Doctors who examine the rectum through a wide, rigid examination tube need a short straight-ahead rigid endoscope with an eyepiece that can be focused. It shows the tissue at the tube's far end enlarged. It plugs into the lever socket in the tube's rear cover. The eyepiece must stand to one side, because instruments pass along the tube's line. The tube brings its own light. The doctor looks in directly or clips on a camera, and sharpens the picture with wet gloves. The scope is washed under water and steam sterilised after every patient, and it can be opened for repair.

This is an upper-middle-priced instrument: a clear picture and long service come before the last saving. The maker is a small precision metalworking shop. It can't pay for dies or moulds at this number, and it doesn't grind lenses.

| Need | Target or limit |
|---|---|
| Yearly volume | 400 |
| Eye line to tube's line | 30° to 60° |
| Centre of eyepiece face off tube's line | at least 50 mm |
| Room in steriliser tray, shaft parallel to its long side | 165 × 85 × 36 mm |
| Mass | at most 170 g |
| Shaft ahead of socket | at most Ø5.5 × 35 mm |
| Sharp picture | 100 to 350 mm from tip |
| Field; magnification | at least 7°; at least 1.7 times |
| Focusing | whole range within half a turn, at most 0.1 N·m |
| Side load on tip | 20 N |
| Load on centre of eyepiece face, any direction | 50 N |
| Hand torque at ends of focus | 1 N·m |
| Washing and steam | IP68; 134 °C, 300 cycles between services without fog |
| Camera coupler (fixed) | rim Ø31.75 ±0.1 mm |
| Socket (fixed), from the front | cone Ø6.3 to Ø7.6 over 4 mm; two opposite lugs Ø10 × 1.5 mm on a Ø8 root; groove Ø7.6 × 0.8 mm |
| Lugs (fixed), seen from behind with the eyepiece up | right 79° wide, left 49° |

## Design

**What the brief asks of the structure**

Two demands pull against each other. The eye must sit 50 mm off the tube's line, yet everything hangs on a socket whose groove is only 7.6 mm across. The 50 N on the eyepiece therefore sizes the metal. Steam sizes the rest: every joint must stay tight at 134 °C, and the glass must stay dry.

**Turning the view out of the way**

I measure from the point where the shaft's axis and the eyepiece's axis cross. The tip lies 76 mm ahead of it and the eyepiece face 84.4 mm along the arm.

| Choice | Sized at the brief's limits | Result |
|---|---|---|
| Straight telescope | eye 0 mm off the line | loses |
| 30° bend | 50 mm off needs a 100 mm arm; overall length about 170 mm | too long for the tray |
| 60° bend | 84.4 mm arm; width about 86 mm | 1 mm too wide for the tray, and the extra offset isn't needed |
| 45° bend, one mirror | one reflection | picture mirrored |
| **45° bend, half-penta prism** | two reflections; 3 mm aperture fits a 7.5 mm bore | chosen |

The eyepiece's centre stands 84.4 × sin 45° = 59.7 mm off the line. The arm can't be much shorter with this relay lens, which ends 33.5 mm from the crossing and forms its image 68.5 mm from it.

The barrel reaches 41.3 mm ahead of the crossing, which leaves 76 − 41.3 = 34.7 mm of shaft ahead of the socket. A barrel 2.5 mm shorter would leave 37.2 mm, and the brief allows 35 mm. The extra length costs about 3 MPa at the socket's groove.

**The picture and its glass**

An objective and two rod lenses fill the front leg. The prism follows, and the relay lens forms an upright image at a Ø2.7 field stop. The focal length there is 18 mm, so the field is 2 × atan(1.35/18) = 8.6°. A 9 mm eyepiece lens magnifies 18/9 = 2 times.

The rods are Ø3.45 and slide in a reamed Ø3.47 tube. How they are held matters in steam:

| Hold | At 134 °C | Result |
|---|---|---|
| Hard threaded ring | 61 mm of steel outgrows glass and brass by about 0.05 mm, and the stack rattles | loses |
| **Spring pressed from 8 to 5 mm** | 0.05 mm is under 2% of its 3 mm stroke | chosen |

The spring pushes the stack against a lip at the tip with about 2 N (0.66 N/mm × 3 mm). The prism sits in its own seat, clamped on a shoulder, and carries none of this force.

**Focusing from outside a sealed chamber**

Moving the object from 350 to 100 mm shifts the image by 18²/100 − 18²/350 = 2.3 mm.

| Drive | Turn for 2.3 mm | Result |
|---|---|---|
| Fine thread, 0.5 mm pitch | 4.6 turns | loses |
| **Helical groove, 9 mm lead** | 92° | chosen, with 3 mm in 120° |

The focus ring turns a cam sleeve on two journals of the housing. The sleeve's groove moves a follower screw, and a straight slot keeps the lens carrier from turning. A spring of 2.0 to 3.6 N (0.51 N/mm pressed 4 to 7 mm) holds the follower on one flank, so there is no backlash. Two O-rings under the sleeve close the chamber. The ring and its screw hole stay outside them.

At each end a notch in the ring meets a key in the housing, so the hand's torque never reaches the follower. The force is 1 N·m / 6.9 mm = 145 N on about 2.2 mm², or 66 MPa. The aluminium yields at about 275 MPa.

**The two weakest sections**

- Shaft, Ø5 with a Ø4.2 bore: 20 N × 34.7 mm / 6.16 mm³ = 113 MPa.
- Barrel at the socket's groove, Ø7.6 with a Ø5.03 bore: 50 N × 112 mm / 34.8 mm³ = 161 MPa.

Annealed 316 steel yields at about 205 MPa. The groove's sharp corners are not counted. They raise the stress locally by more than the 205/161 = 1.27 in hand, so the groove isn't shown to last. It needs a fatigue sum, and a corner radius that the socket clears or a harder bar.

**Keeping it dry**

Welds join shaft, barrel, arm and housing. Sapphire windows are soldered in at both ends. O-rings close the cap, the rear window's holder and the sleeve, and a fifth keeps water beside the rear window out of the eyecup's thread. The turning seals are squeezed 15% and the still ones 20%. Vapour still creeps through rubber, so the cap holds a 0.13 g desiccant tablet, renewed at service.

**Making 400 a year**

Every piece made is cut from bar, rod or tube, or coiled from wire.

| Pieces | Material | Process and what it asks |
|---|---|---|
| Barrel, shaft, cap, arm, housing, window holder | stainless 316 | turn, then mill where needed; bores step down from open ends |
| Prism seat | stainless 316, blackened | turn, mill; round pocket corners |
| Front lens tube | stainless 316 | cut from drawn tube, ream |
| Arm lens tube, follower screw | stainless 303, tube blackened | turn; short cross hole in the tube, slot in the screw |
| Carrier, retainer, spacers, field stop | brass, blackened | turn, drill, tap; slot in the retainer |
| Seat ring | brass | turn, thread, slot |
| Cam sleeve | brass, nickel plated | turn; cut the helix like a thread into a run-out groove |
| Focus ring, rear collar | aluminium 6061-T6, anodised | turn, mill; reliefs behind outside threads |
| Eyecup | PPSU | turn from rod |
| Springs | stainless 304 | coil; room for scatter |

Lenses, prism, windows, O-rings, key, set screws and desiccant are bought.

**Order of assembly**

1. Weld the arm to the barrel on a Ø5.8 pin, then ream both to Ø6.03 in line. Weld on housing and shaft, and solder in the front window.
2. Load lens tube, lenses, spring and retainer through the barrel's rear.
3. Through the housing, fit the relay lens in its tube, then the carrier. Screw in the follower through the slot.
4. Slide in the prism on its seat, align it and lock it with the seat ring. Set the focus zero and centre the image with three screws.
5. Fit the sleeve's O-rings and wind the sleeve on over the follower.
6. Add focus spring, window holder, key, ring, ring screw, collar and eyecup.
7. Bake dry, fill with nitrogen and close the cap.

**Check against the brief**

| Target | Verdict |
|---|---|
| 400 a year | met: no die or mould |
| 30° to 60° | met: 45° |
| 50 mm off the line | met: 59.7 mm |
| Tray | met: about 147 × 76 × 32 mm |
| 170 g | to be tested: estimate 153 g |
| Shaft Ø5.5 | met: Ø5 |
| Shaft 35 mm long | met: 34.7 mm |
| Sharp 100 to 350 mm | met by calculation: 2.3 of 3 mm used |
| Field, magnification | met by calculation: 8.6°, 2 times |
| Half a turn | met: 120° |
| 0.1 N·m | to be tested: estimate 0.03, or 0.07 once the grease is gone |
| 20 N on tip | met in the shaft: 113 MPa; its weld to be tested |
| 50 N on eyepiece | not shown: 161 MPa in the barrel before the groove's corners are counted; welds to be tested |
| 1 N·m at the stops | met in the ring: 66 MPa; the key's hold in its shallow keyway to be tested |
| IP68, 300 steam cycles | to be tested |
| Coupler and socket | met as drawn: rim Ø31.75 mm, lugs 79° and 49° wide, the rest to the given sizes |
| Wet gloves | to be tested: 24 flutes on a Ø22.5 band |
| Opening for repair | met for lenses, prism and seals: cap, seat ring, retainer, collar and eyecup unscrew |
| Price level | not costed |

**Trade-offs I accept, and what they leave open**

- The aperture stop is Ø1.7, which the relay can carry evenly to the rim of the field. The beam at the eye is only 1.7/2 = 0.85 mm wide, so the picture is dim. Whether the tube's light makes it clear enough is undecided; if not, the stop and the relay glass must grow.
- The eye must come to an estimated 3 to 4 mm from the rim, which is awkward with spectacles.
- Nothing nearer than about 90 mm is sharp.
- The chamber is not hermetic. Its time without fog depends on the O-rings and the desiccant. If the steam test shows fog before 300 cycles and no seal leaks, the cap needs a larger tablet.

design.py (build123d, millimetres) builds the pieces and their assembly, and ends with product, the parts list, where each made piece names the folder of its shop programs. Its other words: bodies: what moves as one, the first standing still; joins: how the copies of a body hold; joints: a tree, each at 0 in the pose drawn; holds_by: the pair that keeps a setting, or hand, or load; stops: copies that meet at the end of a range; couples: gears, screws, belts and cables; springs: their two ends; order: each copy with the way it comes from, and how far; show: about six seconds of the product at work; yearly: how many are made in a year; spec: the ratings, loads, sizes and flows of such a product; lead: screwed in along its way.

FILE: design.py
"""Short 0 degree rigid endoscope with an angled, focusing eyepiece."""
from math import cos, hypot, pi, radians, sin, sqrt, tan

from build123d import *


BEND = 45                                   # between the shaft's line and the eyepiece
FINE = 0.5                                  # pitch of all threads but the small screws'
PLAY, GAP, BREAK = 0.04, 0.1, 0.2           # running fit, clearance, edge break
RELIEF_W, RELIEF_DEEP = 1.1, 0.35           # behind outside threads
CORD, GLAND_W = 1, 1.5                      # O-ring cord and its groove
SQUEEZED, EASED = 0.8, 0.85                 # the cord's height in a still seal and in a turning one
RAMP_L, RAMP = 0.8, 0.3                     # 20 degree lead-in of every bore that an O-ring enters
SOLDER, BOND = 0.05, 0.1                    # gaps for solder round the windows and cement round other glass
DRIVER_W, DRIVER_DEEP = 1, 0.6              # screwdriver slots

APERTURE, LIP_T, CLEAR = 1.7, 0.8, 2.8      # the lip behind the front window is the aperture stop
ROD_D, ROD_L, ROD_R = 3.45, 18, 26          # the first image lies between the two rods, the pupil at the prism
OBJECTIVE_L, OBJECTIVE_R = 16, 22
RELAY_D, RELAY_L, RELAY_R, RELAY_CLEAR, RELAY_AT = 6, 16, 27, 5.6, 17.5     # in the arm
STOP_AT, STOP_T, STOP_HOLE = 25, 0.5, 2.7   # field stop, from the arm's flange
LENS_D, LENS_T, LENS_R, LENS_CLEAR, LENS_OFF = 4, 2.5, 10.6, 3.6, 8.2       # eyepiece, with the stop at its focus
SPACER_D, SPACER_L = 3.43, 3
TUBE_D, TUBE_IN, TUBE_SHORT = 4.1, 3.47, 0.5            # front lens tube, drawn and reamed; it ends short of the retainer
TUBE_BORE, TUBE_ROOM = 4.2, 4.4             # the shaft centres it; the barrel's bore is wider than the shaft can lean
FRONT_WINDOW_D, FRONT_WINDOW_T = 4, 0.8
REAR_WINDOW_D, REAR_WINDOW_T = 6, 1
STACK_SPRING = dict(wire=0.3, outer=3.3, active_coils=4, free_length=8, fitted_length=5)      # free in the lens tube
RETAINER_M, RETAINER_L = 6, 4.5
RETAINER_NOSE_L = 1.5                       # seats on the floor of the tapped hole
PRISM_A, PRISM_W, PRISM_HEEL = 3, 3.2, 0.1  # half-penta: aperture, width, spare glass
SEAT_BORE, SEAT_L, SEAT_FLAT, SEAT_FLAT_TO = 7.5, 13.5, 1.6, -8.3           # prism seat; its flat clears the arm's lens tube
POCKET_R, HEEL_STEP, BEAM_ROOM = 1.3, 0.9, 2.4          # the prism's pocket, its end stop and the room behind
PULL_M, PULL_P, PULL_L, PULL_HOLE_L = 2, 0.4, 4, 7.3    # thread to draw the seat out by; its hole vents the optics
LOCK_BORE, LOCK_L = 5, 3                    # ring that clamps the seat
DRIER_D, DRIER_L = 5, 6                     # takes up 23 mg of water, some 400 steam cycles

# Barrel and shaft, measured toward the tip from where the two axes cross
BARREL_D, BARREL_REAR, BARREL_FRONT = 10, -19.3, 35
TAPER_L, TAPER_D = 1.2, 9.4
NECK_D, GROOVE_W, LUG_L = 7.6, 0.8, 1.5     # the lever socket locks behind two lugs
LUG_ROOT, LUG_CUTTER = 8, 3
LUG_SWINGS = [(-50, 35), (145, 230)]        # of the cutter between them; the lower lug is narrower, as a key
CONE_D, CONE_END = 6.3, 41.3
SHAFT_D, TIP = 5, 76
SOCKET_D, SOCKET_L = 5.03, 9
CAP_T, CAP_CHAMFER = 1.9, 0.8
CAP_M, CAP_L, CAP_BORE, CAP_BORE_L = 8, 6, 8.6, 2.6

# Arm, measured toward the eye from where the two axes cross
ARM_D, ARM_AF, ARM_L = 17.5, 14.5, 43.5
FLAT_END, FLAT_R = 36.5, 5
FLANGE_D, FLANGE_T, BLEND_R = 20.5, 1.2, 8
SADDLE_LAND = 0.2                           # in place of a feather edge
INDEX_DEEP = 0.2                            # mark that the ticks are read against
SPIGOT_D, SPIGOT_L, ARM_FLOOR = 11, 3, 13
PORT_D, JIG_PIN = 6.03, 5.8                 # one bore through arm and barrel, and its size while they are welded
PILOT_D, PILOT_BORE, PILOT_AT = 5.96, 4.2, 6.3          # the lens tube's nose in that bore
CELL_D, CELL_END, CELL_SHIFT = 8, 51.5, 1   # the tube's body; it slides so far each way to set the focus scale
CELL_STEP, CELL_VENT_AT, VENT_D = 14.8, 16, 1.2

# Focus ring, collar and eyecup, each measured from its front face
RING_D, RING_L, END_FLOAT = 21, 28.8, 0.2
BAND_D, BAND_AT, BAND_L, BAND_CHAMFER = 22.5, 8, 14, 0.4
FLUTES, FLUTE_R, FLUTE_DEEP = 24, 1.25, 0.45
TICKS, TICK_STEP, TICK_L = 7, 18, 3         # even about zero
TICK_R, TICK_DEEP = 0.5, 0.1                # as wide as the smallest cutter leaves them
SCREW_M, SCREW_P, SCREW_AT = 1.6, 0.35, 20
SCREW_L, SCREW_TIP, SCREW_POINT = 3, 8.15, 0.7          # the tip's radius from the axis, and its cone
RING_BORE, RING_LIP, RING_LIP_L = 18, 13.2, 4.5
NOTCH_R, NOTCH_CORNER = 7.6, 0.8            # in the lip; its roof keeps the stop key in its keyway
COLLAR_D, COLLAR_L = 19, 2.5
COLLAR_M, COLLAR_SEAL_D = 12, 10.8
CUP_D, CUP_L, CUP_CONE_L, CUP_R = 31.75, 9.2, 4.5, 0.8  # rim to the 31.75 camera-coupler standard
CUP_M, CUP_THREAD_L, CUP_TAPPED, CUP_HOLE_L = 15, 4.8, 5.6, 6.4
DISH_D, DISH_DEEP = 27, 1.3

# Focus drive, measured toward the eye from the arm's flange
TURN, TRAVEL = 120, 3                                   # of ring and carrier; 100 to 350 from the tip takes 2.3
HOUSING_BORE, HOUSING_L, THRUST_AT, JOURNAL_END = 9, 33.8, 8, 29
FRONT_BORE, REAR_BORE, JOURNAL_PLAY = 16, 13, 0.06      # the cam sleeve turns and seals on these
FRONT_SEAL_AT, REAR_SEAL_AT = 3, 19.3
CAM_FROM, CAM_TO, CREST_D = 1.5, 22.1, 13.6             # the rear O-ring passes clear under the crests
TRACK_D, TRACK_W, TRACK_TURNS = 15.6, 2.5, 1.1          # helical groove inside the sleeve
RUN_OUT_D, RUN_OUT_AT, RUN_OUT_W = 15.7, 15.2, 2.8
KEY_W, KEY_L, KEY_AT, KEY_FLOOR = 2, 6, 25.3, 5.3       # DIN 6885 A key that stops the ring itself
ALIGNERS, ALIGN_M, ALIGN_P, ALIGN_L, ALIGN_AT = 3, 2, 0.4, 3, 6.2       # centre and clamp the arm's lens tube
CARRIER_AT, CARRIER_L, CARRIER_BORE, CARRIER_BODY_L = 10.5, 25.5, 4, 14.5
CARRIER_NECK_D, CARRIER_VENT_AT = 5.8, 29
PIN_AT, PIN_D, PIN_SEAT, PIN_TIP, PIN_SHANK = 12.4, 2.3, 4.3, 7.6, 2.3  # follower; seat and tip from the axis
PIN_CORE, PIN_RELIEF, PIN_SLOT = 1.1, 0.9, 0.4
SPOT_D, SLOT_SPARE = 2.5, 0.6
HOLDER_FROM, HOLDER_BORE, HOLDER_SEAL_AT = 30.5, 6.2, 31.2              # steel mount of the rear window
HOLDER_D, HOLDER_FLANGE_T, HOLDER_NOSE_D, HOLDER_HOLE = 11.3, 1.8, 8, 5
WELD_CHAMFER = 0.5                                      # filled flush

# What follows from them
SHAFT_AT = CONE_END - SOCKET_L
SHAFT_L = TIP - SHAFT_AT
SHAFT_LIP = SHAFT_L - FRONT_WINDOW_T - LIP_T
SPRING_L = STACK_SPRING["fitted_length"]
BARREL_FLOOR = SHAFT_AT + SHAFT_LIP - OBJECTIVE_L - 2 * ROD_L - 3 * SPACER_L - SPRING_L
FRONT_TUBE_L = SHAFT_AT + SHAFT_LIP - BARREL_FLOOR - TUBE_SHORT
PRISM_FACE = PRISM_A * (0.5 + sin(radians(BEND)))
MIRROR_SLOPE = tan(radians(BEND / 2))
SEAT_FRONT = round(PRISM_FACE + GAP, 1)
SEAT_REAR = SEAT_FRONT - SEAT_L
LUG_AT = BARREL_FRONT + GROOVE_W
ARM_END = ARM_L + SPIGOT_L
BLEND_AT = ARM_L - FLANGE_T - sqrt(BLEND_R**2 - (BLEND_R - (FLANGE_D - ARM_D) / 2) ** 2)
BEVEL = (ARM_AF - BARREL_D) / 2 - SADDLE_LAND
FRONT_JOURNAL, REAR_JOURNAL, CAM_D = FRONT_BORE - JOURNAL_PLAY, REAR_BORE - JOURNAL_PLAY, RING_BORE - GAP
LEAD, SLOT_W = TRAVEL * 360 / TURN, PIN_D + PLAY
TRACK_AT = PIN_AT + (TRACK_W - hypot(PIN_D, PIN_D * LEAD / (pi * CREST_D))) / 2     # the follower rides on the front flank
TRACK_FROM = THRUST_AT - TRACK_W / 2 - GAP
DIMPLE_AT, DIMPLE_APEX = END_FLOAT + SCREW_AT, SCREW_TIP + SCREW_POINT - SCREW_M / 2
NOTCH_SIDE, NOTCH_END = KEY_W / 2 - NOTCH_CORNER, KEY_FLOOR + KEY_W + GAP       # the notch's ends lie flat on the key
COLLAR_AT = RING_L + 2 * END_FLOAT
COLLAR_HOLE_L, COLLAR_END = HOUSING_L + HOLDER_FLANGE_T - COLLAR_AT, COLLAR_L + CUP_HOLE_L - GAP
CUP_AT = COLLAR_AT + COLLAR_L
HOLDER_END, PUPIL_D = CUP_AT + CUP_L - DISH_DEEP, HOLDER_NOSE_D + GAP
ALIGN_ANGLES = [-90 + k * 360 / ALIGNERS for k in range(ALIGNERS)]
FOCUS_SPRING_AT = CARRIER_AT + CARRIER_BODY_L
FOCUS_SPRING = dict(wire=0.5, outer=7.6, active_coils=3, free_length=11, fitted_length=HOLDER_FROM - FOCUS_SPRING_AT)


def broken(d, z0, z1, first=BREAK, last=BREAK):
    """Rows of a round from z0 to z1 with chamfered ends; negative chamfers open a bore's mouths."""
    rows = [(d - 2 * first, z0), (d, z0 + abs(first)), (d, z1 - abs(last)), (d - 2 * last, z1)]
    return list(dict.fromkeys(rows))


def plain(d, z0, z1):
    return [(d, z0), (d, z1)]


# Turned outlines: rows of (diameter, z), with the radius of an arc that ends there. Grooves: (diameter, from, width).
SHAFT_OUT = broken(SHAFT_D, 0, SHAFT_L, GAP, GAP)
WINDOW_SEAT = plain(FRONT_WINDOW_D + 2 * SOLDER, SHAFT_L - FRONT_WINDOW_T, SHAFT_L)
SHAFT_IN = [*broken(TUBE_BORE, 0, SHAFT_LIP, -GAP, 0), *plain(APERTURE, SHAFT_LIP, SHAFT_LIP + LIP_T), *WINDOW_SEAT]
TUBE_OUT, TUBE_INSIDE = broken(TUBE_D, 0, FRONT_TUBE_L, BREAK, 0), broken(TUBE_IN, 0, FRONT_TUBE_L, 0, -GAP)

BARREL_OUT = [*broken(BARREL_D, BARREL_REAR, BARREL_FRONT - TAPER_L, GAP, 0), (TAPER_D, BARREL_FRONT),
              *plain(BARREL_D, LUG_AT, LUG_AT + LUG_L), (NECK_D, LUG_AT + LUG_L), (CONE_D, CONE_END)]
LOCK_GROOVE = (NECK_D, BARREL_FRONT, GROOVE_W)
CAP_SEAT = [(CAP_BORE + 2 * RAMP, BARREL_REAR), *plain(CAP_BORE, BARREL_REAR + RAMP_L, BARREL_REAR + CAP_BORE_L)]
CAP_TAPPED = SEAT_REAR + 2 * FINE
SOCKET = plain(SOCKET_D, SHAFT_AT, CONE_END)
BARREL_IN = [*CAP_SEAT, *plain(CAP_M, BARREL_REAR + CAP_BORE_L, CAP_TAPPED), *plain(SEAT_BORE, CAP_TAPPED, SEAT_FRONT),
             *plain(RETAINER_M, SEAT_FRONT, BARREL_FLOOR - 2 * FINE),
             *plain(RETAINER_M - FINE, BARREL_FLOOR - 2 * FINE, BARREL_FLOOR), *plain(TUBE_ROOM, BARREL_FLOOR, SHAFT_AT), *SOCKET]

CAP_OUT = [*broken(BARREL_D, -CAP_T, 0, CAP_CHAMFER, GAP), *plain(CAP_BORE - GAP, 0, RAMP_L),
           *broken(CAP_M, RAMP_L, CAP_L, 0, RELIEF_DEEP)]
CAP_IN = [*plain(0, -CAP_T, CAP_L - DRIER_L), *plain(DRIER_D + 2 * BOND, CAP_L - DRIER_L, CAP_L)]
CAP_GROOVE = (CAP_BORE - 2 * SQUEEZED, RAMP_L, GLAND_W)
RETAINER_OUT = [(RETAINER_M - 2 * RELIEF_DEEP, 0), *broken(RETAINER_M, RETAINER_NOSE_L, RETAINER_L, RELIEF_DEEP, RELIEF_DEEP)]
SEAT_OUT = broken(SEAT_BORE - PLAY, SEAT_REAR, SEAT_FRONT)
SEAT_IN = [*plain(PULL_M, SEAT_REAR, SEAT_REAR + PULL_L), *plain(PULL_M - PULL_P, SEAT_REAR + PULL_L, SEAT_REAR + PULL_HOLE_L),
           *plain(0, SEAT_REAR + PULL_HOLE_L, SEAT_FRONT)]
LOCK_OUT = broken(CAP_M, 0, LOCK_L, RELIEF_DEEP, RELIEF_DEEP)

ARM_OUT = [*plain(ARM_D, -ARM_AF / 2, BLEND_AT), (FLANGE_D, ARM_L - FLANGE_T, BLEND_R),
           *broken(FLANGE_D, ARM_L - FLANGE_T, ARM_L, 0, GAP)[1:], *broken(SPIGOT_D - PLAY, ARM_L, ARM_END, 0)]
ARM_IN = [*plain(PORT_D, -ARM_AF / 2, ARM_FLOOR), *plain(HOUSING_BORE, ARM_FLOOR, ARM_END)]
CELL_OUT = [*broken(PILOT_D, PILOT_AT, ARM_FLOOR + CELL_SHIFT, GAP, 0), *broken(CELL_D, ARM_FLOOR + CELL_SHIFT, CELL_END)]
CELL_IN = [*plain(PILOT_BORE, PILOT_AT, CELL_STEP), *plain(RELAY_CLEAR, CELL_STEP, RELAY_AT),
           *plain(RELAY_D + 2 * BOND, RELAY_AT, CELL_END)]

HOUSING_OUT = [*broken(FRONT_JOURNAL, 0, THRUST_AT, WELD_CHAMFER), *broken(REAR_JOURNAL, THRUST_AT, JOURNAL_END, 0),
               *broken(COLLAR_M, JOURNAL_END, HOUSING_L, 0, RELIEF_DEEP)]
SPIGOT_SEAT = broken(SPIGOT_D, 0, SPIGOT_L + GAP, -BREAK, 0)
HOUSING_IN = [*SPIGOT_SEAT, *plain(HOUSING_BORE, SPIGOT_L + GAP, HOUSING_L - RAMP_L), (HOUSING_BORE + 2 * RAMP, HOUSING_L)]
GLANDS = [(FRONT_BORE - 2 * EASED, FRONT_SEAL_AT, GLAND_W), (REAR_BORE - 2 * EASED, REAR_SEAL_AT, GLAND_W)]
HOUSING_RELIEF = (COLLAR_M - 2 * RELIEF_DEEP, JOURNAL_END, RELIEF_W)

CARRIER_OUT = [*broken(HOUSING_BORE - PLAY, 0, CARRIER_BODY_L), *broken(CARRIER_NECK_D, CARRIER_BODY_L, CARRIER_L, 0, GAP)]
STOP_SEAT, LENS_AT = STOP_AT + STOP_T / 2 - CARRIER_AT, STOP_AT + LENS_OFF - CARRIER_AT
LENS_SEAT = plain(LENS_D + 2 * BOND, LENS_AT, CARRIER_L)
CARRIER_IN = [*plain(CARRIER_BORE, 0, STOP_SEAT), *plain(LENS_CLEAR, STOP_SEAT, LENS_AT), *LENS_SEAT]
PIN_OUT = [*broken(SCREW_M, -PIN_SHANK, 0, (SCREW_M - PIN_CORE) / 2, 0), *broken(PIN_D, 0, PIN_TIP - PIN_SEAT, 0, GAP)]
PIN_GROOVE = (PIN_CORE, -PIN_RELIEF, PIN_RELIEF)

CAM_OUT, RUN_OUT_TO = broken(CAM_D, CAM_FROM, CAM_TO, GAP), RUN_OUT_AT + RUN_OUT_W
CAM_FRONT = [(FRONT_BORE + 2 * RAMP, CAM_FROM), *plain(FRONT_BORE, CAM_FROM + RAMP_L, THRUST_AT), (CREST_D, THRUST_AT)]
CAM_REAR = [(CREST_D, RUN_OUT_TO), *broken(REAR_BORE, RUN_OUT_TO + RAMP_L, CAM_TO, 0, -GAP)]
CAM_IN = [*CAM_FRONT, (CREST_D, RUN_OUT_AT), *plain(RUN_OUT_D, RUN_OUT_AT, RUN_OUT_TO), *CAM_REAR]

HOLDER_OUT = [*broken(HOUSING_BORE - PLAY, HOLDER_FROM, HOUSING_L, last=0), *broken(HOLDER_D, HOUSING_L, HOUSING_L + HOLDER_FLANGE_T, GAP, GAP),
              *broken(HOLDER_NOSE_D, HOUSING_L + HOLDER_FLANGE_T, HOLDER_END, 0, GAP)]
HOLDER_GLAND, HOLDER_FLOOR = (HOUSING_BORE - 2 * SQUEEZED, HOLDER_SEAL_AT, GLAND_W), HOLDER_END - REAR_WINDOW_T - LIP_T
REAR_SEAT = plain(REAR_WINDOW_D + 2 * SOLDER, HOLDER_END - REAR_WINDOW_T, HOLDER_END)
HOLDER_IN = [*plain(HOLDER_BORE, HOLDER_FROM, HOLDER_FLOOR), *plain(HOLDER_HOLE, HOLDER_FLOOR, HOLDER_FLOOR + LIP_T), *REAR_SEAT]

RING_OUT = [*broken(RING_D, 0, BAND_AT, last=0), *broken(BAND_D, BAND_AT, BAND_AT + BAND_L, BAND_CHAMFER, BAND_CHAMFER),
            *broken(RING_D, BAND_AT + BAND_L, RING_L, 0)]
RING_IN = [*broken(RING_BORE, 0, RING_L - RING_LIP_L, -BREAK, 0), *plain(RING_LIP, RING_L - RING_LIP_L, RING_L)]

COLLAR_OUT = [*broken(COLLAR_D, 0, COLLAR_L, GAP, GAP), *broken(CUP_M, COLLAR_L, COLLAR_L + CUP_THREAD_L, 0, RELIEF_DEEP),
              (CUP_M - 2 * RELIEF_DEEP, COLLAR_END)]
COLLAR_TAPPED, COLLAR_RELIEF = COLLAR_HOLE_L - 2 * FINE, (CUP_M - 2 * RELIEF_DEEP, COLLAR_L, RELIEF_W)
FACE_GLAND = plain(COLLAR_SEAL_D, COLLAR_END + GAP - SQUEEZED, COLLAR_END)      # the eyecup's floor presses this O-ring
COLLAR_IN = [*plain(COLLAR_M, 0, COLLAR_TAPPED), *plain(COLLAR_M - FINE, COLLAR_TAPPED, COLLAR_HOLE_L),
             *plain(PUPIL_D, COLLAR_HOLE_L, FACE_GLAND[0][1]), *FACE_GLAND]

CUP_OUT = [(COLLAR_D, 0), *plain(CUP_D, CUP_CONE_L, CUP_L - CUP_R), (CUP_D - 2 * CUP_R, CUP_L, -CUP_R)]
DISH = [(PUPIL_D, CUP_L - DISH_DEEP), (DISH_D, CUP_L)]
CUP_IN = [*plain(CUP_M, 0, CUP_TAPPED), *plain(CUP_M - FINE, CUP_TAPPED, CUP_HOLE_L), (PUPIL_D, CUP_HOLE_L), *DISH]

# The prism, as (toward the arm, toward the tip), and the plane of its mirror face, whose x runs toward the heel
HEEL_AT = PRISM_FACE - PRISM_A - PRISM_HEEL
HEEL_SIDE = -PRISM_A / 2 - (PRISM_A + PRISM_HEEL) * MIRROR_SLOPE
EXIT_AT = PRISM_FACE - PRISM_A / 2
EXIT_END = (HEEL_SIDE + HEEL_AT - EXIT_AT) / 2
PRISM = [(PRISM_A / 2, PRISM_FACE), (-PRISM_A / 2, PRISM_FACE), (HEEL_SIDE, HEEL_AT), (EXIT_END, EXIT_AT + EXIT_END)]
BED_AT = -PRISM_A / 2 * cos(radians(BEND / 2)) - PRISM_FACE * sin(radians(BEND / 2))
BED = Plane(Rot(Y=90 + BEND / 2)).offset(BED_AT)
HEEL_END, POCKET_W = BED.x_dir.dot(Vector(EXIT_END, 0, EXIT_AT + EXIT_END)), PRISM_W + 2 * BOND
POCKETS = [(HEEL_STEP, HEEL_END + BEAM_ROOM), (0, HEEL_END)]        # height over the bed, and end

TO_ARM = Rot(0, 180 - BEND, 0)              # from the barrel's axes to the arm's
FLUTE_AT = BAND_D / 2 - FLUTE_DEEP + FLUTE_R
TICK_AT = RING_D / 2 - TICK_DEEP + TICK_R
LUG_SWING = (LUG_ROOT + LUG_CUTTER) / 2


def half_section(outside, inside=None, grooves=()):
    """The sketch that a turned piece is revolved from."""
    inside = inside or plain(0, outside[0][1], outside[-1][1])
    rows = [*outside, *inside[::-1], outside[0]]
    with BuildSketch(Plane.XZ) as section:
        with BuildLine():
            for (d0, z0, *_), (d1, z1, *arc) in zip(rows, rows[1:]):
                if arc:
                    RadiusArc((d0 / 2, z0), (d1 / 2, z1), arc[0])
                else:
                    Line((d0 / 2, z0), (d1 / 2, z1))
        make_face()
        for d, z, width in grooves:
            with Locations((d / 2, z)):
                Rectangle(CUP_D, width, align=Align.MIN, mode=Mode.SUBTRACT)
    return section.sketch


def radial(angle, z, r=0):
    """A plane that faces outward at this angle round the axis; its x runs along the axis."""
    way = Vector(cos(radians(angle)), sin(radians(angle)))
    return Plane(way * r + Vector(0, 0, z), x_dir=(0, 0, 1), z_dir=way)

def make_sleeve(outer, bore, length):
    with BuildPart() as sleeve:
        with BuildSketch():
            Circle(outer / 2)
            Circle(bore / 2, mode=Mode.SUBTRACT)
        extrude(amount=length)
    return sleeve.part


def make_shaft():
    with BuildPart() as shaft:
        revolve(half_section(SHAFT_OUT, SHAFT_IN))
    return shaft.part


def make_barrel():
    with BuildPart() as barrel:
        revolve(half_section(BARREL_OUT, BARREL_IN, [LOCK_GROOVE]))
        with BuildSketch(Plane.XY.offset(LUG_AT)):      # the collar is cut back to two lugs
            for start, end in LUG_SWINGS:
                with BuildLine(mode=Mode.PRIVATE) as swing:
                    CenterArc((0, 0), LUG_SWING, start, end - start)
                SlotArc(swing.edge(), LUG_CUTTER)
        extrude(amount=LUG_L, mode=Mode.SUBTRACT)
        with BuildSketch(Plane(TO_ARM)):                # port, on the arm's axis
            Circle(PORT_D / 2)
        extrude(amount=ARM_FLOOR, mode=Mode.SUBTRACT)
    return barrel.part


def make_cap():
    with BuildPart() as cap:
        revolve(half_section(CAP_OUT, CAP_IN, [CAP_GROOVE]))
        with Locations((0, 0, -CAP_T)):
            Box(DRIVER_W, 2 * BARREL_D, 2 * DRIVER_DEEP, mode=Mode.SUBTRACT)
    return cap.part


def make_arm():
    barrel_axes = Plane(TO_ARM.inverse())
    with BuildPart() as arm:
        revolve(half_section(ARM_OUT, ARM_IN))
        for side in range(0, 360, 90):                  # four flats that run out in the blend
            with BuildSketch(radial(side + 90, 0)):
                with Locations((FLAT_END + FLAT_R - ARM_L, ARM_AF / 2 + ARM_D / 2)):
                    RectangleRounded(2 * ARM_L, ARM_D, FLAT_R)
            extrude(amount=ARM_D, both=True, mode=Mode.SUBTRACT)
        with BuildSketch(barrel_axes):                  # saddle, with a bevel on each side
            edge = BARREL_D / 2 + SADDLE_LAND
            Polygon((0, edge), (ARM_D, edge + ARM_D), (-ARM_D, edge + ARM_D), (-ARM_D, -edge - ARM_D),
                    (ARM_D, -edge - ARM_D), (0, -edge), align=None)
            Circle(BARREL_D / 2)
        extrude(amount=2 * ARM_D, both=True, mode=Mode.SUBTRACT)
        with BuildSketch(Plane.XY.offset(ARM_L)):       # index mark
            with Locations((FLANGE_D / 2 - INDEX_DEEP, 0)):
                Polygon((0, 0), (1, -1), (1, 1), align=None)
        extrude(amount=-2 * FLANGE_T, mode=Mode.SUBTRACT)
    return arm.part


def make_front_tube():
    with BuildPart() as tube:
        revolve(half_section(TUBE_OUT, TUBE_INSIDE))
    return tube.part


def make_arm_tube():
    with BuildPart() as tube:
        revolve(half_section(CELL_OUT, CELL_IN))
        with Locations(radial(90, CELL_VENT_AT, CELL_D / 2)):       # vapour passes the lens on its way to the desiccant
            Hole(VENT_D / 2, CELL_D / 2)
    return tube.part


def make_spacer():
    return make_sleeve(SPACER_D, CLEAR, SPACER_L)


def make_field_stop():
    return make_sleeve(CARRIER_BORE - BOND, STOP_HOLE, STOP_T)


def make_spring(wire, outer, fitted_length, **_):
    return make_sleeve(outer, outer - 2 * wire, fitted_length)


def make_retainer():
    with BuildPart() as retainer:
        revolve(half_section(RETAINER_OUT, plain(CLEAR, 0, RETAINER_L)))
        with Locations((0, 0, RETAINER_L)):
            Box(DRIVER_W, 2 * RETAINER_M, 2 * DRIVER_DEEP, mode=Mode.SUBTRACT)
    return retainer.part


def make_seat_ring():
    with BuildPart() as ring:
        revolve(half_section(LOCK_OUT, plain(LOCK_BORE, 0, LOCK_L)))
        Box(DRIVER_W, 2 * CAP_M, 2 * DRIVER_DEEP, mode=Mode.SUBTRACT)
    return ring.part


def make_prism_seat():
    with BuildPart() as seat:
        revolve(half_section(SEAT_OUT, SEAT_IN))
        with Locations((SEAT_FLAT, 0, SEAT_FLAT_TO)):
            Box(SEAT_BORE, SEAT_BORE, SEAT_L, align=(Align.MIN, Align.CENTER, Align.MIN), mode=Mode.SUBTRACT)
        for height, end in POCKETS:                     # room for the beam, then the prism's bed, cheeks and end stop
            with BuildSketch(BED.offset(height)):
                with Locations((end - SEAT_L / 2, 0)):
                    RectangleRounded(SEAT_L, POCKET_W, POCKET_R)
            extrude(amount=SEAT_BORE, mode=Mode.SUBTRACT)
        with Locations((0, 0, SEAT_REAR)):              # it is turned by this slot, through its ring, to align the prism
            Box(DRIVER_W, 2 * SEAT_BORE, 2 * DRIVER_DEEP, mode=Mode.SUBTRACT)
    return seat.part


def make_housing():
    with BuildPart() as housing:
        revolve(half_section(HOUSING_OUT, HOUSING_IN, [*GLANDS, HOUSING_RELIEF]))
        with BuildSketch(radial(-90, PIN_AT)):          # keeps the follower from turning
            SlotCenterToCenter(TRAVEL + SLOT_SPARE, SLOT_W)
        extrude(amount=REAR_BORE, mode=Mode.SUBTRACT)
        with BuildSketch(*[radial(angle, ALIGN_AT) for angle in ALIGN_ANGLES]):
            Circle(ALIGN_M / 2)
        extrude(amount=FRONT_BORE, mode=Mode.SUBTRACT)
        with BuildSketch(radial(90, KEY_AT, KEY_FLOOR)):
            SlotOverall(KEY_L + GAP, KEY_W)
        extrude(amount=KEY_W, mode=Mode.SUBTRACT)
    return housing.part


def make_carrier():
    with BuildPart() as carrier:
        revolve(half_section(CARRIER_OUT, CARRIER_IN))
        with Locations(radial(-90, PIN_AT - CARRIER_AT, HOUSING_BORE / 2)):
            CounterBoreHole(SCREW_M / 2, SPOT_D / 2, HOUSING_BORE / 2 - PIN_SEAT, HOUSING_BORE / 2)
        with Locations(radial(-90, CARRIER_VENT_AT - CARRIER_AT, CARRIER_NECK_D / 2)):      # vents the room behind it
            Hole(VENT_D / 2, CARRIER_NECK_D / 2)
    return carrier.part


def make_follower():
    with BuildPart() as screw:
        revolve(half_section(PIN_OUT, grooves=[PIN_GROOVE]))
        with Locations((0, 0, PIN_TIP - PIN_SEAT)):
            Box(DRIVER_W, 2 * PIN_D, 2 * PIN_SLOT, mode=Mode.SUBTRACT)
    return screw.part


def make_cam():
    start, r = -90 - (TRACK_AT - TRACK_FROM) * 360 / LEAD, CREST_D / 2
    with BuildPart() as cam:
        revolve(half_section(CAM_OUT, CAM_IN))
        with BuildLine(mode=Mode.PRIVATE) as track:
            Helix(LEAD, TRACK_TURNS * LEAD, r, center=(0, 0, TRACK_FROM))
        with BuildSketch(radial(start + 90, TRACK_FROM)):
            with Locations((0, r)):
                Rectangle(TRACK_W, TRACK_D - CREST_D)
        sweep(path=track.edge().rotate(Axis.Z, start), is_frenet=True, mode=Mode.SUBTRACT)
        with Locations(radial(90, DIMPLE_AT, DIMPLE_APEX)):         # seat of the ring screw's point
            Cone(0, SCREW_M, SCREW_M, align=(Align.CENTER, Align.CENTER, Align.MIN), mode=Mode.SUBTRACT)
    return cam.part


def make_holder():
    with BuildPart() as holder:
        revolve(half_section(HOLDER_OUT, HOLDER_IN, [HOLDER_GLAND]))
    return holder.part


def make_ring():
    with BuildPart() as ring:
        revolve(half_section(RING_OUT, RING_IN))
        with BuildSketch():
            with PolarLocations(FLUTE_AT, FLUTES, 180 / FLUTES):
                Circle(FLUTE_R)
        extrude(amount=RING_L, mode=Mode.SUBTRACT)
        with BuildSketch():
            with PolarLocations(TICK_AT, TICKS, -(TICKS - 1) * TICK_STEP / 2, TICKS * TICK_STEP):
                Circle(TICK_R)
        extrude(amount=TICK_L, mode=Mode.SUBTRACT)
        with Locations(radial(90, SCREW_AT, BAND_D / 2)):
            Hole(SCREW_M / 2, RING_BORE / 2)
        with BuildSketch(Plane.XY.offset(RING_L)):      # notch; its ends meet the stop key, and are relieved for its corner
            x = RING_BORE * tan(radians(TURN / 2))
            Polygon((0, 0), (x, RING_BORE), (-x, RING_BORE), align=None)
            Circle(NOTCH_R, mode=Mode.INTERSECT)
            with Locations(*[Rot(Z=-side * TURN / 2) * Pos(side * NOTCH_SIDE, NOTCH_END / 2) for side in (-1, 1)]):
                SlotCenterToCenter(NOTCH_END, 2 * NOTCH_CORNER, rotation=90)
        extrude(amount=-RING_LIP_L, mode=Mode.SUBTRACT)
    return ring.part


def make_collar():
    with BuildPart() as collar:
        revolve(half_section(COLLAR_OUT, COLLAR_IN, [COLLAR_RELIEF]))
        with Locations((0, 0, COLLAR_END)):
            Box(DRIVER_W, 2 * CUP_M, 2 * DRIVER_DEEP, mode=Mode.SUBTRACT)
    return collar.part


def make_eyecup():
    with BuildPart() as eyecup:
        revolve(half_section(CUP_OUT, CUP_IN))
    return eyecup.part


def make_glass(d, length, r=0, face=CLEAR):
    """A window, or a lens with convex faces of radius r."""
    with BuildPart() as glass:
        Cylinder(d / 2, length, align=(Align.CENTER, Align.CENTER, Align.MIN))
        if r:
            sag = r - sqrt(r**2 - face**2 / 4)
            revolve(half_section([(0, -sag), (face, 0, -r), (face, length), (0, length + sag, -r)], [(0, length / 2)]))
    return glass.part


def make_prism():
    with BuildPart() as prism:
        with BuildSketch(Plane.XZ):
            Polygon(*PRISM, align=None)
        extrude(amount=PRISM_W / 2, both=True)
        with Locations(BED):                            # the heel's bevels clear the pocket's corners
            with Locations(*[(HEEL_END, side * PRISM_W / 2) for side in (-1, 1)]):
                across = (POCKET_R - BOND) * sqrt(2)
                Box(across, across, 2 * PRISM_A, rotation=(0, 0, 45), mode=Mode.SUBTRACT)
    return prism.part


def make_o_ring(groove, height=SQUEEZED):
    with BuildPart() as ring:
        Torus((groove + height) / 2, CORD / 2)
    return ring.part


def make_key():
    with BuildPart() as key:
        with BuildSketch():
            SlotOverall(KEY_L, KEY_W)
        extrude(amount=KEY_W)
    return key.part


def make_set_screw(d, length, slotted):
    with BuildPart() as screw:
        revolve(half_section(broken(d, -length, 0, SCREW_POINT if slotted else d / 4, GAP)))
        if slotted:
            Box(2 * d, d / 5, d * 0.8, rotation=(0, 0, 50), mode=Mode.SUBTRACT)
        else:
            with BuildSketch():
                RegularPolygon(0.9 / 2, 6, major_radius=False)      # for a 0.9 key
            extrude(amount=-0.6 * d, mode=Mode.SUBTRACT)
    return screw.part


def make_desiccant():
    with BuildPart() as tablet:
        Cylinder(DRIER_D / 2, DRIER_L, align=(Align.CENTER, Align.CENTER, Align.MIN))
    return tablet.part


LEAN = 9.1
LIFT = ARM_AF / 2 * cos(radians(LEAN)) - BEVEL * sin(radians(LEAN))
ON_BARREL = Pos(0, 0, LIFT) * Rot(Z=BEND) * Rot(X=LEAN) * Plane.YZ.location
ON_ARM = ON_BARREL * TO_ARM
ON_FLANGE = ON_ARM * Pos(Z=ARM_L)
ON_LIP = ON_BARREL * Pos(Z=SHAFT_AT + SHAFT_LIP) * Rot(X=180)       # looks rearward from the tip


def point(frame, z):
    return list((frame * Pos(Z=z)).position)


def way(frame):
    return list(Plane(frame).z_dir)


def outward(angle):
    return way(ON_FLANGE * radial(angle, 0).location)


def thread(male, d, z0, z1, pitch=FINE, frame=Location()):
    return {"male": male, "d": d, "pitch": pitch, "from": point(frame, z0), "to": point(frame, z1)}


def made(folder, material, finish, *threads):
    return {"folder": folder, "material": material, "finish": finish, "threads": list(threads)}


def optic(name):
    return {"bought": name, "material": "glass", "finish": "clear"}


def o_ring(bore):
    return {"bought": f"O-ring {bore} x {CORD} EPDM 70 for steam, greased with PFPE", "material": "rubber EPDM", "finish": "black rubber"}


def put(copies, direction, travel=100):
    return [{"put": [copy], "from": direction, "travel": travel} for copy in copies]


def group(name, first, steps, direction):
    return [{"group": name, "steps": [{"put": [first]}, *steps]}, *put(["@" + name], direction)]


STEEL, FREE_STEEL, BRASS, ALUMINIUM = "stainless steel 316", "stainless steel 303", "brass C360", "aluminium 6061-T6"
SATIN, GREY = "stainless steel", "#5a5661 anodised aluminium"
BLACK_BRASS, BLACK_STEEL = "blackened brass", "blackened steel"     # whatever lines the light path
TO_TIP, TO_CAP = way(ON_BARREL), way(ON_LIP)
TO_EYE, TO_BEND = way(ON_ARM), way(ON_ARM * Rot(X=180))

product = {
    "name": "Rigid endoscope, 0 degrees, with angled focusing eyepiece",
    "yearly": 400,
    "pieces": {
        "Barrel": made("barrel", STEEL, SATIN, thread(False, CAP_M, BARREL_REAR + CAP_BORE_L, CAP_TAPPED),
                       thread(False, RETAINER_M, SEAT_FRONT, BARREL_FLOOR - 2 * FINE)),
        "Shaft": made("shaft", STEEL, "polished stainless steel"),
        "Rear cap": made("rear_cap", STEEL, "polished stainless steel", thread(True, CAP_M, RAMP_L + GLAND_W, CAP_L)),
        "Arm": made("arm", STEEL, SATIN),

        "Housing": made("housing", STEEL, SATIN, thread(True, COLLAR_M, JOURNAL_END + RELIEF_W, HOUSING_L)),
        "Front lens tube": made("front_lens_tube", STEEL, SATIN),
        "Arm lens tube": made("arm_lens_tube", FREE_STEEL, BLACK_STEEL),
        "Spacer": made("spacer", BRASS, BLACK_BRASS),
        "Stack spring": made("stack_spring", "stainless steel 304", BLACK_STEEL),
        "Retainer": made("retainer", BRASS, BLACK_BRASS, thread(True, RETAINER_M, RETAINER_NOSE_L, RETAINER_L)),
        "Prism seat": made("prism_seat", STEEL, BLACK_STEEL),       # grows in steam as the barrel does, and so stays clamped
        "Seat ring": made("seat_ring", BRASS, "brass", thread(True, CAP_M, 0, LOCK_L)),
        "Focus spring": made("focus_spring", "stainless steel 304", SATIN),
        "Lens carrier": made("lens_carrier", BRASS, BLACK_BRASS,
                             thread(False, SCREW_M, PIN_SEAT, CARRIER_BORE / 2, SCREW_P, radial(-90, PIN_AT - CARRIER_AT).location)),
        "Field stop": made("field_stop", BRASS, BLACK_BRASS),
        "Follower screw": made("follower_screw", FREE_STEEL, SATIN, thread(True, SCREW_M, -PIN_RELIEF, -PIN_SHANK, SCREW_P)),
        "Cam sleeve": made("cam_sleeve", BRASS, "nickel"),
        "Window holder": made("window_holder", STEEL, SATIN),
        "Focus ring": made("focus_ring", ALUMINIUM, GREY),
        "Rear collar": made("rear_collar", ALUMINIUM, GREY, thread(False, COLLAR_M, 0, COLLAR_TAPPED),
                            thread(True, CUP_M, COLLAR_L + RELIEF_W, COLLAR_L + CUP_THREAD_L)),
        "Eyecup": made("eyecup", "PPSU", "black plastic", thread(False, CUP_M, 0, CUP_TAPPED)),
        "Front window": optic(f"sapphire window {FRONT_WINDOW_D} x {FRONT_WINDOW_T}, rim metallised for soldering"),
        "Objective": optic(f"objective lens f 20.6, {ROD_D} x {OBJECTIVE_L}"),
        "Rod lens": optic(f"rod lens f 24.2, {ROD_D} x {ROD_L}"),
        "Prism": optic(f"half-penta prism, aperture {PRISM_A}"),
        "Relay lens": optic(f"rod lens f 24.6, {RELAY_D} x {RELAY_L}"),
        "Eyepiece lens": optic(f"achromatic lens f 9, {LENS_D} x {LENS_T}"),
        "Rear window": optic(f"sapphire window {REAR_WINDOW_D} x {REAR_WINDOW_T}, rim metallised for soldering"),
        "Desiccant": {"bought": f"desiccant tablet, molecular sieve 3A, {DRIER_D} x {DRIER_L}", "material": "ceramic",
                      "finish": "#cbbfa5 plastic", "grams": 0.13},
        "Cap seal": o_ring(7),
        "Ring seal": o_ring(14),
        "Cam seal": o_ring(11),
        "Holder seal": o_ring(7.2),
        "Eyecup seal": o_ring(8),
        "Stop key": {"bought": f"parallel key DIN 6885 A {KEY_W} x {KEY_W} x {KEY_L}", "material": STEEL, "finish": SATIN},
        "Alignment screw": {"bought": f"ISO4026 M{ALIGN_M}x{ALIGN_L}", "material": "stainless steel 304", "finish": SATIN},
        "Ring screw": {"bought": f"slotted cone-point set screw ISO 7434 M{SCREW_M} x {SCREW_L}, A2-21H", "material": "stainless steel 304",
                       "finish": SATIN, "threads": [thread(True, SCREW_M, 0, SCREW_POINT - SCREW_L, SCREW_P)]},
    },
    "bodies": {"frame": ["Barrel-1"],
               "ring": ["Focus ring-1", "Ring screw-1", "Cam sleeve-1"],
               "carrier": ["Lens carrier-1", "Field stop-1", "Eyepiece lens-1", "Follower screw-1"]},
    # Not listed: the heat-resistant locking compound on every thread
    "joins": [["Arm-1", "Barrel-1", "weld"], ["Housing-1", "Arm-1", "weld"], ["Shaft-1", "Barrel-1", "weld"],   # pulsed laser
              ["Front window-1", "Shaft-1", "solder"], ["Rear window-1", "Window holder-1", "solder"],          # gold-tin
              ["Prism-1", "Prism seat-1", "glue"],                  # neutral silicone between its ground sides and the cheeks; the mirror stays dry
              ["Front lens tube-1", "Barrel-1", "glue"], ["Relay lens-1", "Arm lens tube-1", "glue"],           # silicone, at their rear ends
              ["Field stop-1", "Lens carrier-1", "glue"], ["Eyepiece lens-1", "Lens carrier-1", "glue"],        # silicone
              ["Desiccant-1", "Rear cap-1", "glue"]],
    # Both seals, the journals, the cam's groove, the follower and the carrier run in autoclavable PFPE grease.
    "joints": [{"name": "focus", "type": "hinge", "on": "frame", "moves": "ring", "at": point(ON_FLANGE, PIN_AT), "axis": TO_EYE,
                "range": [-TURN / 2, TURN / 2], "holds_by": ["Ring seal-1", "Cam sleeve-1"]},     # Cam seal-1 rubs too
               {"name": "lens", "type": "slide", "on": "frame", "moves": "carrier", "at": point(ON_FLANGE, PIN_AT), "axis": TO_EYE,
                "range": [-TRAVEL / 2, TRAVEL / 2]}],
    "couples": [{"follows": "lens", "drive": "focus", "ratio": -TRAVEL / TURN, "between": ["Follower screw-1", "Cam sleeve-1"]}],
    "stops": [{"joint": "focus", "at": end * TURN / 2, "between": ["Focus ring-1", "Stop key-1"]} for end in (-1, 1)],
    "springs": [{"copy": "Focus spring-1", "from": ["carrier", point(ON_FLANGE, FOCUS_SPRING_AT)],
                 "to": ["frame", point(ON_FLANGE, HOLDER_FROM)]},
                {"copy": "Stack spring-1", "from": ["frame", point(ON_BARREL, BARREL_FLOOR)],
                 "to": ["frame", point(ON_BARREL, BARREL_FLOOR + SPRING_L)]}],
    # The arm is welded on a jig pin through its bore and the barrel's port, and both are then reamed in line.
    "order": [{"put": ["Barrel-1"]}, *put(["Arm-1", "Housing-1"], TO_EYE), *put(["Shaft-1", "Front window-1"], TO_TIP, 20),
              *put(["Front lens tube-1", "Objective-1", "Spacer-1", "Rod lens-1", "Spacer-2", "Rod lens-2", "Spacer-3",
                    "Stack spring-1", "Retainer-1"], TO_CAP),
              *group("relay", "Arm lens tube-1", put(["Relay lens-1"], TO_EYE), TO_EYE),
              *group("carrier", "Lens carrier-1", put(["Field stop-1"], TO_BEND, 20) + put(["Eyepiece lens-1"], TO_EYE, 10), TO_EYE),
              *put(["Follower screw-1"], outward(-90), 10),
              # The prism is aligned on the image and locked; then the image is focused and centred.
              *group("prism", "Prism seat-1", put(["Prism-1"], list((ON_BARREL * BED.location).z_axis.direction), 10), TO_CAP),
              *put(["Seat ring-1"], TO_CAP),
              *[step for k, angle in enumerate(ALIGN_ANGLES, 1) for step in put([f"Alignment screw-{k}"], outward(angle), 10)],
              *put(["Ring seal-1", "Cam seal-1"], TO_EYE),
              {"put": ["Cam sleeve-1"], "from": TO_EYE, "travel": 40, "lead": LEAD, "at": point(ON_FLANGE, 0)},
              *put(["Focus spring-1"], TO_EYE),
              *group("holder", "Window holder-1", put(["Rear window-1"], TO_EYE, 10) + put(["Holder seal-1"], TO_BEND, 10), TO_EYE),
              *put(["Stop key-1"], outward(90), 10), *put(["Focus ring-1"], TO_EYE), *put(["Ring screw-1"], outward(90), 10),
              *put(["Rear collar-1", "Eyecup seal-1", "Eyecup-1"], TO_EYE, 20),
              # Baked dry through the open barrel, filled with nitrogen and shut
              *group("cap", "Rear cap-1", put(["Cap seal-1", "Desiccant-1"], TO_TIP, 10), TO_CAP)],
    "show": [{"move": {"focus": TURN / 2}, "seconds": 1.5}, {"move": {"focus": -TURN / 2}, "seconds": 3},
             {"move": {"focus": 0}, "seconds": 1.5}],
    "spec": {"work": [{"drive": "focus", "by": "finger", "out": "lens", "travel": TRAVEL}],
             "loads": [{"joint": "focus", "newton_metres": 1},
                       {"on": "Shaft-1", "newtons": 20, "way": [0, 0, -1], "at": point(ON_BARREL, TIP)},
                       {"on": "Eyecup-1", "newtons": 50, "way": [0, 0, -1], "at": point(ON_FLANGE, CUP_AT + CUP_L)}],
             "ip": 68},                     # and steam at 134 C while the desiccant lasts
}

if __name__ == "__main__":
    rod, spacer, stage = make_glass(ROD_D, ROD_L, ROD_R), make_spacer(), SPACER_L + ROD_L
    aligner = make_set_screw(ALIGN_M, ALIGN_L, False)
    assembly = Compound(children=[
        ON_BARREL * make_barrel(),  # Barrel-1
        ON_BARREL * Pos(Z=SHAFT_AT) * make_shaft(),  # Shaft-1
        ON_BARREL * Pos(Z=TIP - FRONT_WINDOW_T) * make_glass(FRONT_WINDOW_D, FRONT_WINDOW_T),  # Front window-1
        ON_LIP * make_front_tube(),  # Front lens tube-1
        ON_LIP * make_glass(ROD_D, OBJECTIVE_L, OBJECTIVE_R),  # Objective-1
        ON_LIP * Pos(Z=OBJECTIVE_L) * spacer,  # Spacer-1
        ON_LIP * Pos(Z=OBJECTIVE_L + SPACER_L) * rod,  # Rod lens-1
        ON_LIP * Pos(Z=OBJECTIVE_L + stage) * spacer,  # Spacer-2
        ON_LIP * Pos(Z=OBJECTIVE_L + stage + SPACER_L) * rod,  # Rod lens-2
        ON_LIP * Pos(Z=OBJECTIVE_L + 2 * stage) * spacer,  # Spacer-3
        ON_BARREL * Pos(Z=BARREL_FLOOR) * make_spring(**STACK_SPRING),  # Stack spring-1
        ON_BARREL * Pos(Z=BARREL_FLOOR) * Rot(X=180) * make_retainer(),  # Retainer-1
        ON_BARREL * make_prism_seat(),  # Prism seat-1
        ON_BARREL * make_prism(),  # Prism-1
        ON_BARREL * Pos(Z=SEAT_REAR - LOCK_L) * make_seat_ring(),  # Seat ring-1
        ON_BARREL * Pos(Z=BARREL_REAR) * make_cap(),  # Rear cap-1
        ON_BARREL * Pos(Z=BARREL_REAR + RAMP_L + GLAND_W / 2) * make_o_ring(CAP_GROOVE[0]),  # Cap seal-1
        ON_BARREL * Pos(Z=BARREL_REAR + CAP_L - DRIER_L) * make_desiccant(),  # Desiccant-1
        ON_ARM * make_arm(),  # Arm-1
        ON_ARM * make_arm_tube(),  # Arm lens tube-1
        ON_ARM * Pos(Z=RELAY_AT) * make_glass(RELAY_D, RELAY_L, RELAY_R, RELAY_CLEAR),  # Relay lens-1
        ON_FLANGE * make_housing(),  # Housing-1
        *[ON_FLANGE * radial(angle, ALIGN_AT, CELL_D / 2 + ALIGN_L).location * aligner for angle in ALIGN_ANGLES],  # Alignment screw
        ON_FLANGE * Pos(Z=CARRIER_AT) * make_carrier(),  # Lens carrier-1
        ON_FLANGE * Pos(Z=STOP_AT - STOP_T / 2) * make_field_stop(),  # Field stop-1
        ON_FLANGE * Pos(Z=STOP_AT + LENS_OFF) * make_glass(LENS_D, LENS_T, LENS_R, LENS_CLEAR),  # Eyepiece lens-1
        ON_FLANGE * radial(-90, PIN_AT, PIN_SEAT).location * make_follower(),  # Follower screw-1
        ON_FLANGE * Pos(Z=FOCUS_SPRING_AT) * make_spring(**FOCUS_SPRING),  # Focus spring-1
        ON_FLANGE * make_cam(),  # Cam sleeve-1
        ON_FLANGE * Pos(Z=FRONT_SEAL_AT + GLAND_W / 2) * make_o_ring(GLANDS[0][0], EASED),  # Ring seal-1
        ON_FLANGE * Pos(Z=REAR_SEAL_AT + GLAND_W / 2) * make_o_ring(GLANDS[1][0], EASED),  # Cam seal-1
        ON_FLANGE * make_holder(),  # Window holder-1
        ON_FLANGE * Pos(Z=HOLDER_SEAL_AT + GLAND_W / 2) * make_o_ring(HOLDER_GLAND[0]),  # Holder seal-1
        ON_FLANGE * Pos(Z=HOLDER_END - REAR_WINDOW_T) * make_glass(REAR_WINDOW_D, REAR_WINDOW_T),  # Rear window-1
        ON_FLANGE * radial(90, KEY_AT, KEY_FLOOR).location * make_key(),  # Stop key-1
        ON_FLANGE * Pos(Z=END_FLOAT) * make_ring(),  # Focus ring-1
        ON_FLANGE * radial(90, DIMPLE_AT, SCREW_TIP + SCREW_L).location * make_set_screw(SCREW_M, SCREW_L, True),  # Ring screw-1
        ON_FLANGE * Pos(Z=COLLAR_AT) * make_collar(),  # Rear collar-1
        ON_FLANGE * Pos(Z=CUP_AT + CUP_HOLE_L - SQUEEZED / 2) * make_o_ring(HOLDER_NOSE_D, CORD),  # Eyecup seal-1
        ON_FLANGE * Pos(Z=CUP_AT) * make_eyecup(),  # Eyecup-1
    ])
